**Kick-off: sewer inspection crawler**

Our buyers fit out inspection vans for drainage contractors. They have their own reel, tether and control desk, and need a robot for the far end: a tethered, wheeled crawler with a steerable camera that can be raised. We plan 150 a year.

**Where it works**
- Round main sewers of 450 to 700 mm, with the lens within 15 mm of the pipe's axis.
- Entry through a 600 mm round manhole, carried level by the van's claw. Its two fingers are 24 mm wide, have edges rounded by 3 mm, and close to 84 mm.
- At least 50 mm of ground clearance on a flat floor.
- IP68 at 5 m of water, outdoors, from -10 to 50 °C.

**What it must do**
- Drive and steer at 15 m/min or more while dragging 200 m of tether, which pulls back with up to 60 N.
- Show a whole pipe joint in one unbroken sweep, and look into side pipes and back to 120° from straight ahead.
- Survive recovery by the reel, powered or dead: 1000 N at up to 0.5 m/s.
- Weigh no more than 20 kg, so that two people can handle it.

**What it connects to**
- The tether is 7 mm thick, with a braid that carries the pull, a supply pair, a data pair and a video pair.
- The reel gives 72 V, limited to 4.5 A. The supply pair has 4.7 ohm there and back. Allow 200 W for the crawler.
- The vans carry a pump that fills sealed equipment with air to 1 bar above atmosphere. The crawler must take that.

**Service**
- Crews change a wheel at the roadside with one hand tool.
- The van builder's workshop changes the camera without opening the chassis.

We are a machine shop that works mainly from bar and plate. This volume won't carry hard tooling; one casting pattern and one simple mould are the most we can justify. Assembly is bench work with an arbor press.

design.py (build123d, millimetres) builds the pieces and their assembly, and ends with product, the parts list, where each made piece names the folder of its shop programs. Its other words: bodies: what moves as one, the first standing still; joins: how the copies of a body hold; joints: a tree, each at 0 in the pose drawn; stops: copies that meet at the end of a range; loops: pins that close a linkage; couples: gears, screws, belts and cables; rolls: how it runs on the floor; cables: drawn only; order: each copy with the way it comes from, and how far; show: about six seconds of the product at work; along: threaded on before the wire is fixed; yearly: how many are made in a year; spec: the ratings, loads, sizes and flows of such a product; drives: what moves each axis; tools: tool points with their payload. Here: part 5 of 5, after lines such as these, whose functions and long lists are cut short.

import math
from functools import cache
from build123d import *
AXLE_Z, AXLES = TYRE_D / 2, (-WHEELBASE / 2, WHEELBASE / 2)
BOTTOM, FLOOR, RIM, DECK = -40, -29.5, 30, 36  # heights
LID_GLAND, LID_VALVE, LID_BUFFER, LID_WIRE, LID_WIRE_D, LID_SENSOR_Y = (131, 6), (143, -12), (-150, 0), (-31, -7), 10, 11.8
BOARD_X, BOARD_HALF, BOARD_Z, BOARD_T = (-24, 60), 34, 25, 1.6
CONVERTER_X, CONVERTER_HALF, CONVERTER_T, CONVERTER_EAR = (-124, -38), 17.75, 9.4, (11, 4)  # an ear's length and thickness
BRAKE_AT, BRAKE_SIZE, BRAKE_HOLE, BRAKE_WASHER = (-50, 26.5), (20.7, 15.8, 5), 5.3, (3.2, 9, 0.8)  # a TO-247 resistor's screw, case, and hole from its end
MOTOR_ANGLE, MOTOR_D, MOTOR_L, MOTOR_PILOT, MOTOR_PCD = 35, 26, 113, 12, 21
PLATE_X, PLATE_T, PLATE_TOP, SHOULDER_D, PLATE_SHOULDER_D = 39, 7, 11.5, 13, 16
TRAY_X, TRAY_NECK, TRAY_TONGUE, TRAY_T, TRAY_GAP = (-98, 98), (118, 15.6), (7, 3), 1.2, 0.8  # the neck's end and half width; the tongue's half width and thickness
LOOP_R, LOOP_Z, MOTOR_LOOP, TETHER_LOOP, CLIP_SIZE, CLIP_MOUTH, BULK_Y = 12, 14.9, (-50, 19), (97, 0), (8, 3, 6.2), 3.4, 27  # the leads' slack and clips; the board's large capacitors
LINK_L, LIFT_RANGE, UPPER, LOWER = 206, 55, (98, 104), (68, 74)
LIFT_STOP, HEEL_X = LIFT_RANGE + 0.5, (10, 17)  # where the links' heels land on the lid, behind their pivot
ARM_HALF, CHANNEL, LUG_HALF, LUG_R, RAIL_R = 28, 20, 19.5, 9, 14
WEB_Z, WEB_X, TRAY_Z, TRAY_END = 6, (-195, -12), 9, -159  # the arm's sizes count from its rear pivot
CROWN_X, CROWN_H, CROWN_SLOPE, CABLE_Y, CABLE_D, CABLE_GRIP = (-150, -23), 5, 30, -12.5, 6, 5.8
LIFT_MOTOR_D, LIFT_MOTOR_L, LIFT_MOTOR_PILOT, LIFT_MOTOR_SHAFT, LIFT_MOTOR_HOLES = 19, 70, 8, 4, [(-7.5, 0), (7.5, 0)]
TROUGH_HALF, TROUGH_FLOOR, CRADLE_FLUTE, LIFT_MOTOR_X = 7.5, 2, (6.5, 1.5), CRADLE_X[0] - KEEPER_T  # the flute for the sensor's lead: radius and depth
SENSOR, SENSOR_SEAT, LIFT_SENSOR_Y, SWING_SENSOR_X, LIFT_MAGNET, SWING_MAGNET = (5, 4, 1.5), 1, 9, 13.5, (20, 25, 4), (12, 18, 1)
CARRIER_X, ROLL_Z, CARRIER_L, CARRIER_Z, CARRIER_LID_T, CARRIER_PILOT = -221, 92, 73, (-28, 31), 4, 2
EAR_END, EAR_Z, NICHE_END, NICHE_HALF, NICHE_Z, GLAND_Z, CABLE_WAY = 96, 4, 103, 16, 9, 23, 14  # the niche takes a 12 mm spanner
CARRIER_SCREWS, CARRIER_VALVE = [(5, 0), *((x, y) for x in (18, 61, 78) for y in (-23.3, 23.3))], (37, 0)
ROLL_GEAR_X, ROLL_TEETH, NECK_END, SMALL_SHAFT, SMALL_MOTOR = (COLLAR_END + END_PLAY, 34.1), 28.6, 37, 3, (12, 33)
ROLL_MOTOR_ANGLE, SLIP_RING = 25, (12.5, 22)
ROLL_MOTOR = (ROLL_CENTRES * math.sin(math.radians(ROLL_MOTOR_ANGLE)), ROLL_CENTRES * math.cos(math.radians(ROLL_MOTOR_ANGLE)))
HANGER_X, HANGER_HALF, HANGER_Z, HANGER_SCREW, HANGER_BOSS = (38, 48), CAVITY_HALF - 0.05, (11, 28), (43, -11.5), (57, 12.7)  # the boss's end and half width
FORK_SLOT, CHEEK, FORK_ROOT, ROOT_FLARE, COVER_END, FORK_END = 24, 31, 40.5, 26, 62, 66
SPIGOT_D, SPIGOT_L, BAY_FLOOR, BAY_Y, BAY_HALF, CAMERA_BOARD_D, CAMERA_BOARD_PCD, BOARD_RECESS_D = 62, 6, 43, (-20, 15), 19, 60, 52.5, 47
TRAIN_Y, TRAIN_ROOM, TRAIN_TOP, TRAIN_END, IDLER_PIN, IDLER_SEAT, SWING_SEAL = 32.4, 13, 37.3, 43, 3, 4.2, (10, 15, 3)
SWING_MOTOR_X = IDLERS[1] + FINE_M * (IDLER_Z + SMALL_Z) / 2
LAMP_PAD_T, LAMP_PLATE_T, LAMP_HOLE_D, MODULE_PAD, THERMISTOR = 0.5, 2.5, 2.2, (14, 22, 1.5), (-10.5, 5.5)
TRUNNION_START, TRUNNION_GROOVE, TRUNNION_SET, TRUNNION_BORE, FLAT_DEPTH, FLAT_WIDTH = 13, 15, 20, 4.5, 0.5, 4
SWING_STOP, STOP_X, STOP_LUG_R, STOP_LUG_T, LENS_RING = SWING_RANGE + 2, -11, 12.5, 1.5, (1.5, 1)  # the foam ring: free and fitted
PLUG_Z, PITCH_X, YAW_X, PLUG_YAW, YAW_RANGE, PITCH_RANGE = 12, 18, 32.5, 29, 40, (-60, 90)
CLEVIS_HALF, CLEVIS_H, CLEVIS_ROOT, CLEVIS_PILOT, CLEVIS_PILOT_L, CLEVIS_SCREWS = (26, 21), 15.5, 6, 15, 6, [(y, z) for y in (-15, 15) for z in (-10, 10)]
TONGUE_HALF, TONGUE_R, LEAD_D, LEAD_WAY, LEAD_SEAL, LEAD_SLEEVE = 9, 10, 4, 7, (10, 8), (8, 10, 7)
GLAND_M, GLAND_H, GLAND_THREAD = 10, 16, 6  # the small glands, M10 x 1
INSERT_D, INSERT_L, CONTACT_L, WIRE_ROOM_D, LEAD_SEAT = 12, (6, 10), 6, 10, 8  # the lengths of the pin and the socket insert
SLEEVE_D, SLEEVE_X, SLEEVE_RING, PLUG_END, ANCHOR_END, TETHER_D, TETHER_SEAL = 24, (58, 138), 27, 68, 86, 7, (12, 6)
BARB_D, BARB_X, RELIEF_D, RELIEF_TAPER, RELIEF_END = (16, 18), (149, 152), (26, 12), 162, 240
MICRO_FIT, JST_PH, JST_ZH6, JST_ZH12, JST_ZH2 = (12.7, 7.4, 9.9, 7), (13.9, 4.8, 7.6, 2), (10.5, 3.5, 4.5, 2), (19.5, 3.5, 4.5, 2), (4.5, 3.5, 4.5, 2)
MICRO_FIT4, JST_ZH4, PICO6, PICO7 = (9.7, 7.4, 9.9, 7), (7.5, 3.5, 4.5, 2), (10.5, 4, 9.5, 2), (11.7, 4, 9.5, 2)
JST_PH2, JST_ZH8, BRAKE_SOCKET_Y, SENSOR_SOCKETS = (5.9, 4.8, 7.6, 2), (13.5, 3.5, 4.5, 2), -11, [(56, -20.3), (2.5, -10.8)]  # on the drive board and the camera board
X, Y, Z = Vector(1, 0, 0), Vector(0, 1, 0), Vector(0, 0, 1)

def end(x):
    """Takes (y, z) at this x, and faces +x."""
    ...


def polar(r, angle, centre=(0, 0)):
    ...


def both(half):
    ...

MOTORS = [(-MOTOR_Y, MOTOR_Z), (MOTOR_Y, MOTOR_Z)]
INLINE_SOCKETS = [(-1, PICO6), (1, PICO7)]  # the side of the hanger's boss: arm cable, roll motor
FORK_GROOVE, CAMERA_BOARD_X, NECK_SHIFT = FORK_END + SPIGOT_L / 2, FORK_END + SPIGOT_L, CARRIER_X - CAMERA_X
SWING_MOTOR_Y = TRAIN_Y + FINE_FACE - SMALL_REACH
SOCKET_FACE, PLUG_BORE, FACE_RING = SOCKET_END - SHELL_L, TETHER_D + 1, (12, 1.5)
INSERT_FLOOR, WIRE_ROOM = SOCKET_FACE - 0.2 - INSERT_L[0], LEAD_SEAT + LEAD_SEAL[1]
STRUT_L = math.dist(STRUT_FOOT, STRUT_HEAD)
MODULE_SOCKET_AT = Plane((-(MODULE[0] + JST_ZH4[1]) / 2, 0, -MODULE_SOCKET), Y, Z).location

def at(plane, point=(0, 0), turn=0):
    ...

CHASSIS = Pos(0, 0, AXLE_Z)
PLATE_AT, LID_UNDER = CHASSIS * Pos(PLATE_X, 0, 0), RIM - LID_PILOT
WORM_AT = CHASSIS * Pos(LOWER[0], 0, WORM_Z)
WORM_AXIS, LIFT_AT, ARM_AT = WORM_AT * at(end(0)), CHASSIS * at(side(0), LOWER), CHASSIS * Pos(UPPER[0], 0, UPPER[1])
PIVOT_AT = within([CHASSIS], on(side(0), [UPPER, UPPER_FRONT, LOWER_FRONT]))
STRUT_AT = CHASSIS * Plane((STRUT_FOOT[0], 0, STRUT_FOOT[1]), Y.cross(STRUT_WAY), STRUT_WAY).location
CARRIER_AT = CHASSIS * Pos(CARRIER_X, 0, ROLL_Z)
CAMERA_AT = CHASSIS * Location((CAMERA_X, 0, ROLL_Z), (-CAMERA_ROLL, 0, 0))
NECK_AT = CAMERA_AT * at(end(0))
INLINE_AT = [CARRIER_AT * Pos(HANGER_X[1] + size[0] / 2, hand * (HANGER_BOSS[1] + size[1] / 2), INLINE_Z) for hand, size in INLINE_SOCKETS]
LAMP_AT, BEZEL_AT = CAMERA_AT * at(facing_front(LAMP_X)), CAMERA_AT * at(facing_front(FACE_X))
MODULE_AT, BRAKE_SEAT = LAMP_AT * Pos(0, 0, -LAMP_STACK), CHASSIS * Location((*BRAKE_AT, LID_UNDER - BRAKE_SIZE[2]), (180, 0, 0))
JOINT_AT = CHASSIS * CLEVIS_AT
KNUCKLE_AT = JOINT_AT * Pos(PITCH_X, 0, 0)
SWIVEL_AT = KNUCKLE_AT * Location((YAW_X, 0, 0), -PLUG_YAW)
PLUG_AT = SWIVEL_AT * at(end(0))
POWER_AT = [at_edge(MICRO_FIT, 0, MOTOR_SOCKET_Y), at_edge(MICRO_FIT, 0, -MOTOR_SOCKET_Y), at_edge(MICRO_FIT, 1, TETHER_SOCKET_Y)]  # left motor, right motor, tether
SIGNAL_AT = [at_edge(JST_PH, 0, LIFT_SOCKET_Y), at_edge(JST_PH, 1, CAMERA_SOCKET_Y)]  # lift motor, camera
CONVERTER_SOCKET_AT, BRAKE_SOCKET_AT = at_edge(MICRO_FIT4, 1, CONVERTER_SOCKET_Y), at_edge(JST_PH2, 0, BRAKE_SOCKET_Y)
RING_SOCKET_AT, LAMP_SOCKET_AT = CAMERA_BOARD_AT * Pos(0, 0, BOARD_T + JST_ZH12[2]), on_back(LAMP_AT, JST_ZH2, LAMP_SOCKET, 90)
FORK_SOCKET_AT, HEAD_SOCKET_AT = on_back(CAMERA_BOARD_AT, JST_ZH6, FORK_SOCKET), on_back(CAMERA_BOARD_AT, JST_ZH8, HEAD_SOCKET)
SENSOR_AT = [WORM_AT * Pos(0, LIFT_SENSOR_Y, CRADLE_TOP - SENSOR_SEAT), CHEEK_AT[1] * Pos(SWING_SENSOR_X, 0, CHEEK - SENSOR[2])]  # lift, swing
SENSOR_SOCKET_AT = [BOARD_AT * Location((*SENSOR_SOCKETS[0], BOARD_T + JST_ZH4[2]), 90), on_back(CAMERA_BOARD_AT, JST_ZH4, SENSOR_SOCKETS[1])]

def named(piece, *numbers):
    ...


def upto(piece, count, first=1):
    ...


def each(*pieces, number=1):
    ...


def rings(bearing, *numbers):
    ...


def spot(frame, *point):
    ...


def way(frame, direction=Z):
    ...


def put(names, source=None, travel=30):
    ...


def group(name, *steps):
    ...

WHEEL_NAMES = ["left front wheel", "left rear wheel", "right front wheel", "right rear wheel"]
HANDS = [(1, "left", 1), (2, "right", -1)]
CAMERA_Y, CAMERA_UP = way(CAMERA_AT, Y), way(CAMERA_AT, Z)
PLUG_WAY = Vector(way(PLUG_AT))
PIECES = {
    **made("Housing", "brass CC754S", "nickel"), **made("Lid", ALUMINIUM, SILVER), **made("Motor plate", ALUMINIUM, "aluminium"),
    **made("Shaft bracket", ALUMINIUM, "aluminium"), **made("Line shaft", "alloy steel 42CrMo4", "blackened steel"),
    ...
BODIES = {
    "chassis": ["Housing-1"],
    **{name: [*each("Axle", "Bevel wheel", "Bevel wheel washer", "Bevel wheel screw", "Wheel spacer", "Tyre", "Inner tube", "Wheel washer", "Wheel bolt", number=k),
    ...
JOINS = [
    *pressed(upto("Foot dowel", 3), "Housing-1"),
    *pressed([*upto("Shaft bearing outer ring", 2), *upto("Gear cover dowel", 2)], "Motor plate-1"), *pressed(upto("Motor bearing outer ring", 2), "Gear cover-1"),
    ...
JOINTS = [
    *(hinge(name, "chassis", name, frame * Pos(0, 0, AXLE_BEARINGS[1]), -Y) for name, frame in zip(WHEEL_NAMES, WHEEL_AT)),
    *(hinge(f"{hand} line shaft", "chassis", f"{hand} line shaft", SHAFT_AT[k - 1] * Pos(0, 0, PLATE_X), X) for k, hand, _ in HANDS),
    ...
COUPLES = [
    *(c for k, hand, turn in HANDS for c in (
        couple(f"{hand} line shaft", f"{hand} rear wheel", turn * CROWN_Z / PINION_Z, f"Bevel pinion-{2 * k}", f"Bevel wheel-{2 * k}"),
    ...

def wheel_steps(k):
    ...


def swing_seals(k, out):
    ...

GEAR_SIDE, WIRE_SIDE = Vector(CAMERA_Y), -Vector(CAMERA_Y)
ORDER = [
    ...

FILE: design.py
    group("camera board", put("Camera board-1"), put("Slip ring socket-1", X), *(put([f"Fork {half}-1", f"Head {half}-1", f"Sensor {half}-2"], -X) for half in ("socket", "plug"))),
    group("head", put("Camera head-1"), put("@optics", -X, 50), put(upto("Lamp board screw", 2), -X), put("Window O-ring-1", -X), put("@window", -X),
          put("Bezel-1", -X), put(upto("Bezel screw", 4), -X)),
    group("swing gear", put("Gear trunnion-1"), put("Swing tolerance ring-1") | {"in_place": "opened"}, put("Swing gear-1", GEAR_SIDE), put("Trunnion O-ring-1", WIRE_SIDE)),
    group("trunnion", put("Hollow trunnion-1"), put("Swing magnet-1", GEAR_SIDE), put("Trunnion O-ring-2", GEAR_SIDE)),
    group("swing drive", put(each("Camera motor", "Camera motor shaft", number=2)), put("Camera pinion-2", GEAR_SIDE)),
    group("slip ring", put(each("Slip ring barrel", "Slip ring stub")), put("Camera plug-1", X)),
    group("roll collar", put("Roll collar-1"), put(rings("Roll", 1), X, 45), put("Roll spacer-1", X), put(rings("Roll", 2), X), put("Roll X-ring seal-1", -X), put("Roll seal-1", -X),
          put("Thrust washer-1", -X), put("Collar O-ring-1", X)),
    group("neck", put("Camera neck-1"), put("@roll collar", X, 55), put("Roll tolerance ring-1") | {"in_place": "opened"}, put("Roll gear-1", X), put("Neck circlip-1", X),
          put("@slip ring", X)),
    group("camera", put("Camera fork-1"), put(upto("Idler dowel", 2), GEAR_SIDE), put(["Angle sensor-2", "Stop dowel-1"], WIRE_SIDE),
          *swing_seals(1, GEAR_SIDE), *swing_seals(2, WIRE_SIDE), put("@head", -X, 80), put("@swing gear", GEAR_SIDE), put("@trunnion", WIRE_SIDE),
          put(upto("Trunnion set screw", 2), CAMERA_UP, 45), put("@swing drive", GEAR_SIDE, 50), put("Swing motor set screw-1", X),
          put("Idler gear-1", GEAR_SIDE), put("Idler gear-2", GEAR_SIDE),
          *(step for k, out in ((1, GEAR_SIDE), (2, WIRE_SIDE)) for step in (put(f"Cheek O-ring-{k}", out), put(f"Cheek cover-{k}", out), put(upto("Cheek screw", 6, 6 * k - 5), out))),
          put("Fork O-ring-1", X), put("@camera board", X), put(upto("Camera board screw", 4), X), put("Slip ring plug-1", X), put("@neck", X), put(upto("Neck screw", 4), X)),
    group("roll drive", put("Roll hanger-1"), put("Camera socket-1", X), put(each("Arm socket", "Roll socket"), X), put(each("Arm plug", "Roll plug"), Z),
          put(each("Camera motor", "Camera motor shaft"), X, 45), put("Roll motor set screw-1", Z), put("Camera pinion-1", -X)),
    group("carrier lid", put("Carrier lid-1"), put("Fill valve-2", Z)),
    group("carrier", put("Carrier-1"), put(named("Pivot bush", 3, 5), -Y), put(named("Pivot bush", 4, 6), Y), put("Carrier gland-1", X, 60),
          put("@roll drive", Z, 55), put("Hanger screw-1", Z, 50), put("Carrier O-ring-1", Z), put("@carrier lid", Z, 20), put(upto("Carrier screw", len(CARRIER_SCREWS)), Z)),
    *(step for k, out in ((1, -Y), (2, Y)) for step in (put(f"Lower link-{k}", out, 15), put(f"Link washer-{k}", out, 15), put(f"Link screw-{k}", out, 15))),
    put("@carrier", -X, 70), put("Pivot pin-3", Y, 65), put("Pivot clip-3", -X, 15),
    group("arm", put("Upper arm-1"), put("Arm cap-1", Z), put(upto("Arm cap screw", 2), Z)),
    put("@arm", Z, 50), put(upto("Pivot pin", 2), Y, 65), put("Gas spring pin-1", Y, 70), put(upto("Pivot clip", 2) + upto("Gas spring clip", 2), -X, 12),
    put("@camera", -X, 70), put("Camera lock screw-1", -Y), put("Camera lock screw-2", Y),
    *(step for k in (1, 2, 3, 4) for step in wheel_steps(k)),
    group("anchor", put("Braid anchor-1"), put("Tether braid-1") | {"in_place": "wound"}),
    group("sleeve", put("Plug sleeve-1"), put("Tether seal-1", -PLUG_WAY, 45), put("@anchor", -PLUG_WAY, 40), put("Bend relief-1", PLUG_WAY)),
    group("plug", put("Plug nose-1"), put("Socket insert-1", -PLUG_WAY), put("Coupling nut-1", PLUG_WAY, 45), put("@sleeve", PLUG_WAY)),
    put("@plug", PLUG_WAY),
]


def run(body, frame, *stations):
    """Points of a cable on one body: a place in the frame, and the way that the cable takes there."""
    return [[body, spot(frame, *point), way(frame, Vector(heading).normalized())] for point, heading in stations]


def plugged(body, frame, size, heading=Z):
    return run(body, frame, ((0, 0, size[3]), heading))


def cable(d, finish, *runs):
    return {"d": d, "finish": finish, "through": [station for part in runs for station in part]}


def service_loop(hand):
    """A turn of slack in a wheel motor's lead, clipped to the tray, so that the lid lifts far enough to unplug it."""
    return [((x, hand * y, z), (u, hand * v, w)) for (x, y, z), (u, v, w) in turns(MOTOR_LOOP, LOOP_R, 90, (LOOP_Z, LOOP_Z, 15.2, 16.6, 19.5), -1)]


def turns(centre, r, start, levels, sense=1):
    """Slack that lies in a ring about z: a station every quarter turn from the angle start, each at its own level."""
    return [((*polar(r, start + 90 * sense * k, centre), z), (*polar(1, start + 90 * sense * (k + 1)), 0.05)) for k, z in enumerate(levels)]


GROOVE_Z, WIRE_Y = RAIL_R + CROWN_H - CABLE_D / 2, 1.1 - TRAIN_TOP
OVER_BOARD, BAY_AT = (BOARD_Z + LID_UNDER) / 2, CAMERA_AT * at(end(0))
# Rails: a fixed 72 V from the reel, isolated, fused and limited to 4.5 A there; its stop button cuts every drive. Over 200 m of 1.5 mm2 (4.7 ohm),
# 72 V arrives at rest and 53 V at 4.1 A. The isolated converter under the lid makes 36 V 5.5 A of it, so the crawler's ground floats and takes
# no part in the tether's drop: the RS-485 and video pairs see none of it.
# On the drive board a 6.3 A fuse follows, then 12 V 2 A from a step-down converter, and 3.3 V 0.1 A on each of the two controller boards.
# Wheel motors: one DRV8871 each on 36 V, limited to 2 A; their six-core leads bring the Hall encoders back to the drive board.
# Brake chopper: when the reel drags the crawler back, the wheel motors feed the 36 V rail, and through it the 12 V, even with the supply off. From 38.4 V
# a comparator switches the 27 ohm resistor under the lid across the rail: it takes 55 W, and skidding tyres give 45 W at most.
# Lift motor: a DRV8871 on 12 V, limited to 0.64 A; its six-core ribbon carries the encoder. Pressure (to 4 bar) and slope sensors sit on the drive board.
# Lift and swing each have a ring magnet beyond the slip clutch, read by an angle sensor on the controller's I2C lines: neither needs homing, nor loses its place in a slip.
# Camera: 12 V behind a fast 1 A fuse of its own, RS-485 and video go along the arm and through plug and slip ring to the camera board. Two DRV8871 there, limited to 0.16 A, drive
# the roll motor (back through the slip ring, with its encoder) and the swing motor; a slope sensor tells which way is up, a second pressure sensor
# watches the air in carrier and camera, and an AL8860 gives the lamps 0.7 A through the hollow trunnion; they are dimmed to hold the lamp plate's thermistor under 60 C.
# A lead that passes a gland or a trunnion is threaded with its crimps bare, and these then click into their plug.
# The cores are potted behind both inserts, and the lift sensor's lead in its hole in the lid; the potting isn't drawn
CABLES = [
    cable(TETHER_D, "#8a8468 plastic", run("plug", PLUG_AT, ((0, 0, SOCKET_FACE + INSERT_L[1]), Z), ((0, 0, RELIEF_END), Z)),
          run("chassis", SWIVEL_AT, ((RELIEF_END + 330, -25, TETHER_D / 2 - AXLE_Z - PLUG_Z), (1, -0.15, 0)))),
    cable(LEAD_D, "black rubber", run("plug", SWIVEL_AT, ((INSERT_FLOOR, 0, 0), -X), ((LEAD_SEAT, 0, 0), -X)),
          run("knuckle", KNUCKLE_AT, ((YAW_X - 7, 0, 0), -X), ((16.5, 0, 0), -X)), run("chassis", JOINT_AT, ((PITCH_X - 16.5, 0, 0), -X), ((-CLEVIS_PILOT_L - GLAND_H, 0, 0), -X)),
          run("chassis", CHASSIS, ((TRAY_NECK[0], 0, LOOP_Z), -X), *turns(TETHER_LOOP, LOOP_R, 90, (15, 16.3, 17.6, 19, 20.5))), plugged("chassis", POWER_AT[2], MICRO_FIT, -Z)),
    cable(3.2, "grey plastic", run("chassis", CHASSIS, ((CONVERTER_X[1] - CONVERTER_EAR[0], 7, 22.5), X), ((CONVERTER_X[1], 7, 22.5), X), ((BOARD_X[0] - 1, 7, OVER_BOARD), X),
                                   ((4, 24, OVER_BOARD), X), ((20, 24, OVER_BOARD), X), ((48, 0.5, OVER_BOARD), X), ((68, 0.5, OVER_BOARD), X), ((78, -9.5, 24.5), (0, -1, -0.35))),
          plugged("chassis", CONVERTER_SOCKET_AT, MICRO_FIT4, -Z)),
    *(cable(4, "black rubber", run("chassis", CHASSIS, ((PLATE_X - MOTOR_L + 9, y, z + MOTOR_D / 2 - 0.3), Z), *service_loop(math.copysign(1, y))),
            plugged("chassis", socket_at, MICRO_FIT, -Z)) for (y, z), socket_at in zip(MOTORS, POWER_AT)),
    cable(1.2, "grey plastic", run("chassis", WORM_AT, ((LIFT_MOTOR_X - LIFT_MOTOR_L + 5, *polar(LIFT_MOTOR_D / 2 - 0.3, -130)), -Z)),
          run("chassis", CHASSIS, ((LID_WIRE[0] - 2, LID_WIRE[1], RIM - 3), -Z)), plugged("chassis", SIGNAL_AT[0], JST_PH, -Z)),
    cable(1.2, "red plastic", run("chassis", CHASSIS, ((BRAKE_AT[0] + BRAKE_SIZE[0] - BRAKE_HOLE, BRAKE_AT[1], 26), X), ((-30, 22.5, 26.5), -Y), ((-34, 18.5, 22), (-1, 0, -0.5)),
                                  ((-38.5, 14.8, 20.5), -Y)), plugged("chassis", BRAKE_SOCKET_AT, JST_PH2, -Z)),
    cable(0.8, "grey plastic", run("chassis", SENSOR_AT[0], ((0, SENSOR[1] / 2 + 0.4, SENSOR[2] / 2), -Z)),
          run("chassis", CHASSIS, ((LOWER[0], LID_SENSOR_Y, DECK), -Z), ((LOWER[0], LID_SENSOR_Y, LID_UNDER), -Z), ((67, 19, 22), (0, 0.5, -1)), ((60, -SENSOR_SOCKETS[0][1], 13.6), -X)),
          plugged("chassis", SENSOR_SOCKET_AT[0], JST_ZH4, -Z)),
    cable(3, "grey plastic", plugged("chassis", SIGNAL_AT[1], JST_PH),
          run("chassis", CHASSIS, ((80, 8, 25.5), X), ((LID_GLAND[0] - 24, LID_GLAND[1], 25.5), X), ((LID_GLAND[0] - 9, LID_GLAND[1], 21), X), ((*LID_GLAND, RIM), Z))),
    cable(CABLE_D, "black rubber", run("chassis", CHASSIS, ((*LID_GLAND, RIM), Z), ((*LID_GLAND, DECK + 20), Z), ((UPPER[0] + 28, CABLE_Y, UPPER[1] - 4), (-0.35, 0, 1))),
          run("upper arm", ARM_AT, ((-5, CABLE_Y, GROOVE_Z + 1), -X), ((CROWN_X[1], CABLE_Y, GROOVE_Z), -X), ((TRAY_END + 3, CABLE_Y, GROOVE_Z), -X), ((WEB_X[0], 12, GROOVE_Z), -X)),
          run("carrier", CARRIER_AT, ((CARRIER_L + GLAND_H, 0, GLAND_Z), -X), ((CARRIER_L - GLAND_THREAD, 0, GLAND_Z), -X))),
    cable(2, "grey plastic", run("carrier", CARRIER_AT, ((CARRIER_L - GLAND_THREAD, -1, GLAND_Z), -X), ((56, -9, 21), (-0.6, -1, -0.5))),
          plugged("carrier", INLINE_AT[0], PICO6, -Z)),
    cable(1, "grey plastic", run("carrier", CARRIER_AT, ((64, ROLL_MOTOR[0], ROLL_MOTOR[1] - SMALL_MOTOR[0] / 2 + 0.3), -Z), ((58.5, 14.7, 8.5), -X)),
          plugged("carrier", INLINE_AT[1], PICO7, -Z)),
    *(cable(1, "grey plastic", run("carrier", CARRIER_AT, ((HANGER_BOSS[0] + 2, 2 * hand, 0), X), ((64, 7 * hand, -6), (0, hand / 2, -1)), ((59, 13.5 * hand, -13), -X)),
            run("carrier", frame, ((0, 0, -size[2]), Z))) for frame, (hand, size) in zip(INLINE_AT, INLINE_SOCKETS)),
    # The slip ring's twelve wires, and the leads in the fork's bay, lie in turns of slack: they are plugged in with the neck and the board drawn back
    cable(1, "grey plastic", run("fork", NECK_AT, ((0, 0, NECK_SHIFT + NECK_END - SLIP_RING[1]), -Z),
                                 *(((*polar(4.5, 90 * k), 108 - 2 * k), (*polar(1, 90 * k + 90), -0.3)) for k in range(10))), plugged("fork", RING_SOCKET_AT, JST_ZH12, -Z)),
    cable(1, "grey plastic", plugged("fork", FORK_SOCKET_AT, JST_ZH6),
          run("fork", BAY_AT, ((-6, 12, 60), X), ((9, 5, 60), -Y), ((-2, -3, 60), -X), ((-13, 1, 56), -Z), ((SWING_MOTOR_Y - SMALL_MOTOR[1], 3, SWING_MOTOR_X + 1), X))),
    cable(1.8, "black rubber", plugged("fork", HEAD_SOCKET_AT, JST_ZH8), run("fork", BAY_AT, ((-5, -6, 59), X), ((8, -10, 53), -Z), ((-3, -11, 47), -X)),
          run("fork", CAMERA_AT, ((SWING_MOTOR_X, BAY_Y[0] - 2, -2), -Y), ((SWING_MOTOR_X, WIRE_Y + 7, -1), -Y), ((SWING_MOTOR_X - 7, WIRE_Y, 0), -X), ((6, WIRE_Y, 0), -X),
              ((-1, WIRE_Y + 7, 0), Y)), run("head", CAMERA_AT, ((0, -TRUNNION_START - 2, 0), Y), ((0, -TRUNNION_START, 0), Y))),
    cable(0.8, "grey plastic", run("fork", SENSOR_AT[1], ((SENSOR[0] / 2, 0, SENSOR[2] - 0.1), (1, 0, 0.6))),
          run("fork", CAMERA_AT, ((24, -CHEEK - 1, 2), X), ((SWING_MOTOR_X - 6, -CHEEK - 1, 3), X), ((SWING_MOTOR_X - 1, 4 - CHEEK, 3.5), Y), ((SWING_MOTOR_X, BAY_Y[0], 3.5), Y)),
          run("fork", BAY_AT, ((-12, -3, 53), (1, -1, 0.5))), plugged("fork", SENSOR_SOCKET_AT[1], JST_ZH4, -Z)),
    *(cable(0.5, "white plastic", run("head", CAMERA_AT, ((-0.5, -TRUNNION_START, z - 1.3), Y)), run("head", MODULE_AT, ((THERMISTOR[0], THERMISTOR[1] - z, -1), Z))) for z in both(0.3)),
    cable(0.8, "grey plastic", run("head", CAMERA_AT, ((0, -TRUNNION_START, 0), Y)), plugged("head", MODULE_AT * MODULE_SOCKET_AT, JST_ZH4, -Z)),
    *(cable(0.7, f"{colour} plastic", run("head", CAMERA_AT, ((-0.5, -TRUNNION_START, z), Y)), plugged("head", Pos(Vector(CAMERA_UP) * z) * LAMP_SOCKET_AT, JST_ZH2, -Z))
      for colour, z in (("red", 0.5), ("black", -0.5))),
]

product = {
    "name": "Tethered sewer inspection crawler robot",
    "yearly": 150,
    "pieces": PIECES, "bodies": BODIES, "joins": JOINS, "joints": JOINTS, "couples": COUPLES, "cables": CABLES, "order": ORDER,
    "loops": [{"between": ["upper arm", "carrier"], "at": spot(PIVOT_AT[1]), "axis": [0, 1, 0]},
              {"between": ["gas spring rod", "upper arm"], "at": spot(STRUT_AT, 0, 0, STRUT_L), "axis": [0, 1, 0]}],
    "stops": [{"joint": "lift", "at": 0, "between": ["Carrier-1", "Lift buffer-1"]}, {"joint": "lift", "at": LIFT_STOP, "between": ["Lower link-1", "Lid-1"]},
              *({"joint": "camera swing", "at": angle, "between": ["Hollow trunnion-1", "Stop dowel-1"]} for angle in both(SWING_STOP)),
              *({"joint": "plug pitch", "at": angle, "between": ["Knuckle-1", "Clevis-1"]} for angle in PITCH_RANGE),
              *({"joint": "plug yaw", "at": PLUG_YAW + angle, "between": ["Swivel-1", "Knuckle-1"]} for angle in both(YAW_RANGE))],
    "rolls": {"along": [-1, 0, 0], "wheels": [[name, f"Tyre-{k}"] for k, name in enumerate(WHEEL_NAMES, 1)]},
    "drives": [*({"joint": f"{hand} rear wheel", "by": each("Drive motor", "Drive motor shaft", number=k), "rated": 10, "peak": 15, "speed": 164} for k, hand, _ in HANDS),
               {"joint": "lift", "by": each("Lift motor", "Lift motor shaft"), "rated": 7, "peak": 10, "speed": 6},
               {"joint": "camera roll", "by": each("Camera motor", "Camera motor shaft"), "rated": 0.5, "peak": 0.75, "speed": 30},
               {"joint": "camera swing", "by": each("Camera motor", "Camera motor shaft", number=2), "rated": 0.3, "peak": 0.5, "speed": 30}],
    "tools": [{"on": "Camera head-1", "at": spot(BEZEL_AT), "payload_kg": 0.3}],
    "show": [{"move": {"roll": 300}, "seconds": 1.5}, {"light": True, "seconds": 0.3}, {"move": {"lift": LIFT_RANGE}, "seconds": 1.5},
             {"move": {"camera swing": 90}, "seconds": 0.8}, {"move": {"camera roll": 360}, "seconds": 1.8},
             {"move": {"camera swing": 0, "lift": 0, "plug pitch": 45, "plug yaw": PLUG_YAW, "roll": 0}, "seconds": 1.6}],
    "spec": {"grams": 18000, "volts": 72, "watts": 200, "ip": 68, "use": "outdoor, wet", "celsius": [-10, 50],
             "loads": [{"on": "Plug sleeve-1", "newtons": 1000, "way": list(PLUG_WAY)}, {"in": "Housing-1", "bar": 1}]},  # winched back by the tether; air inside
}
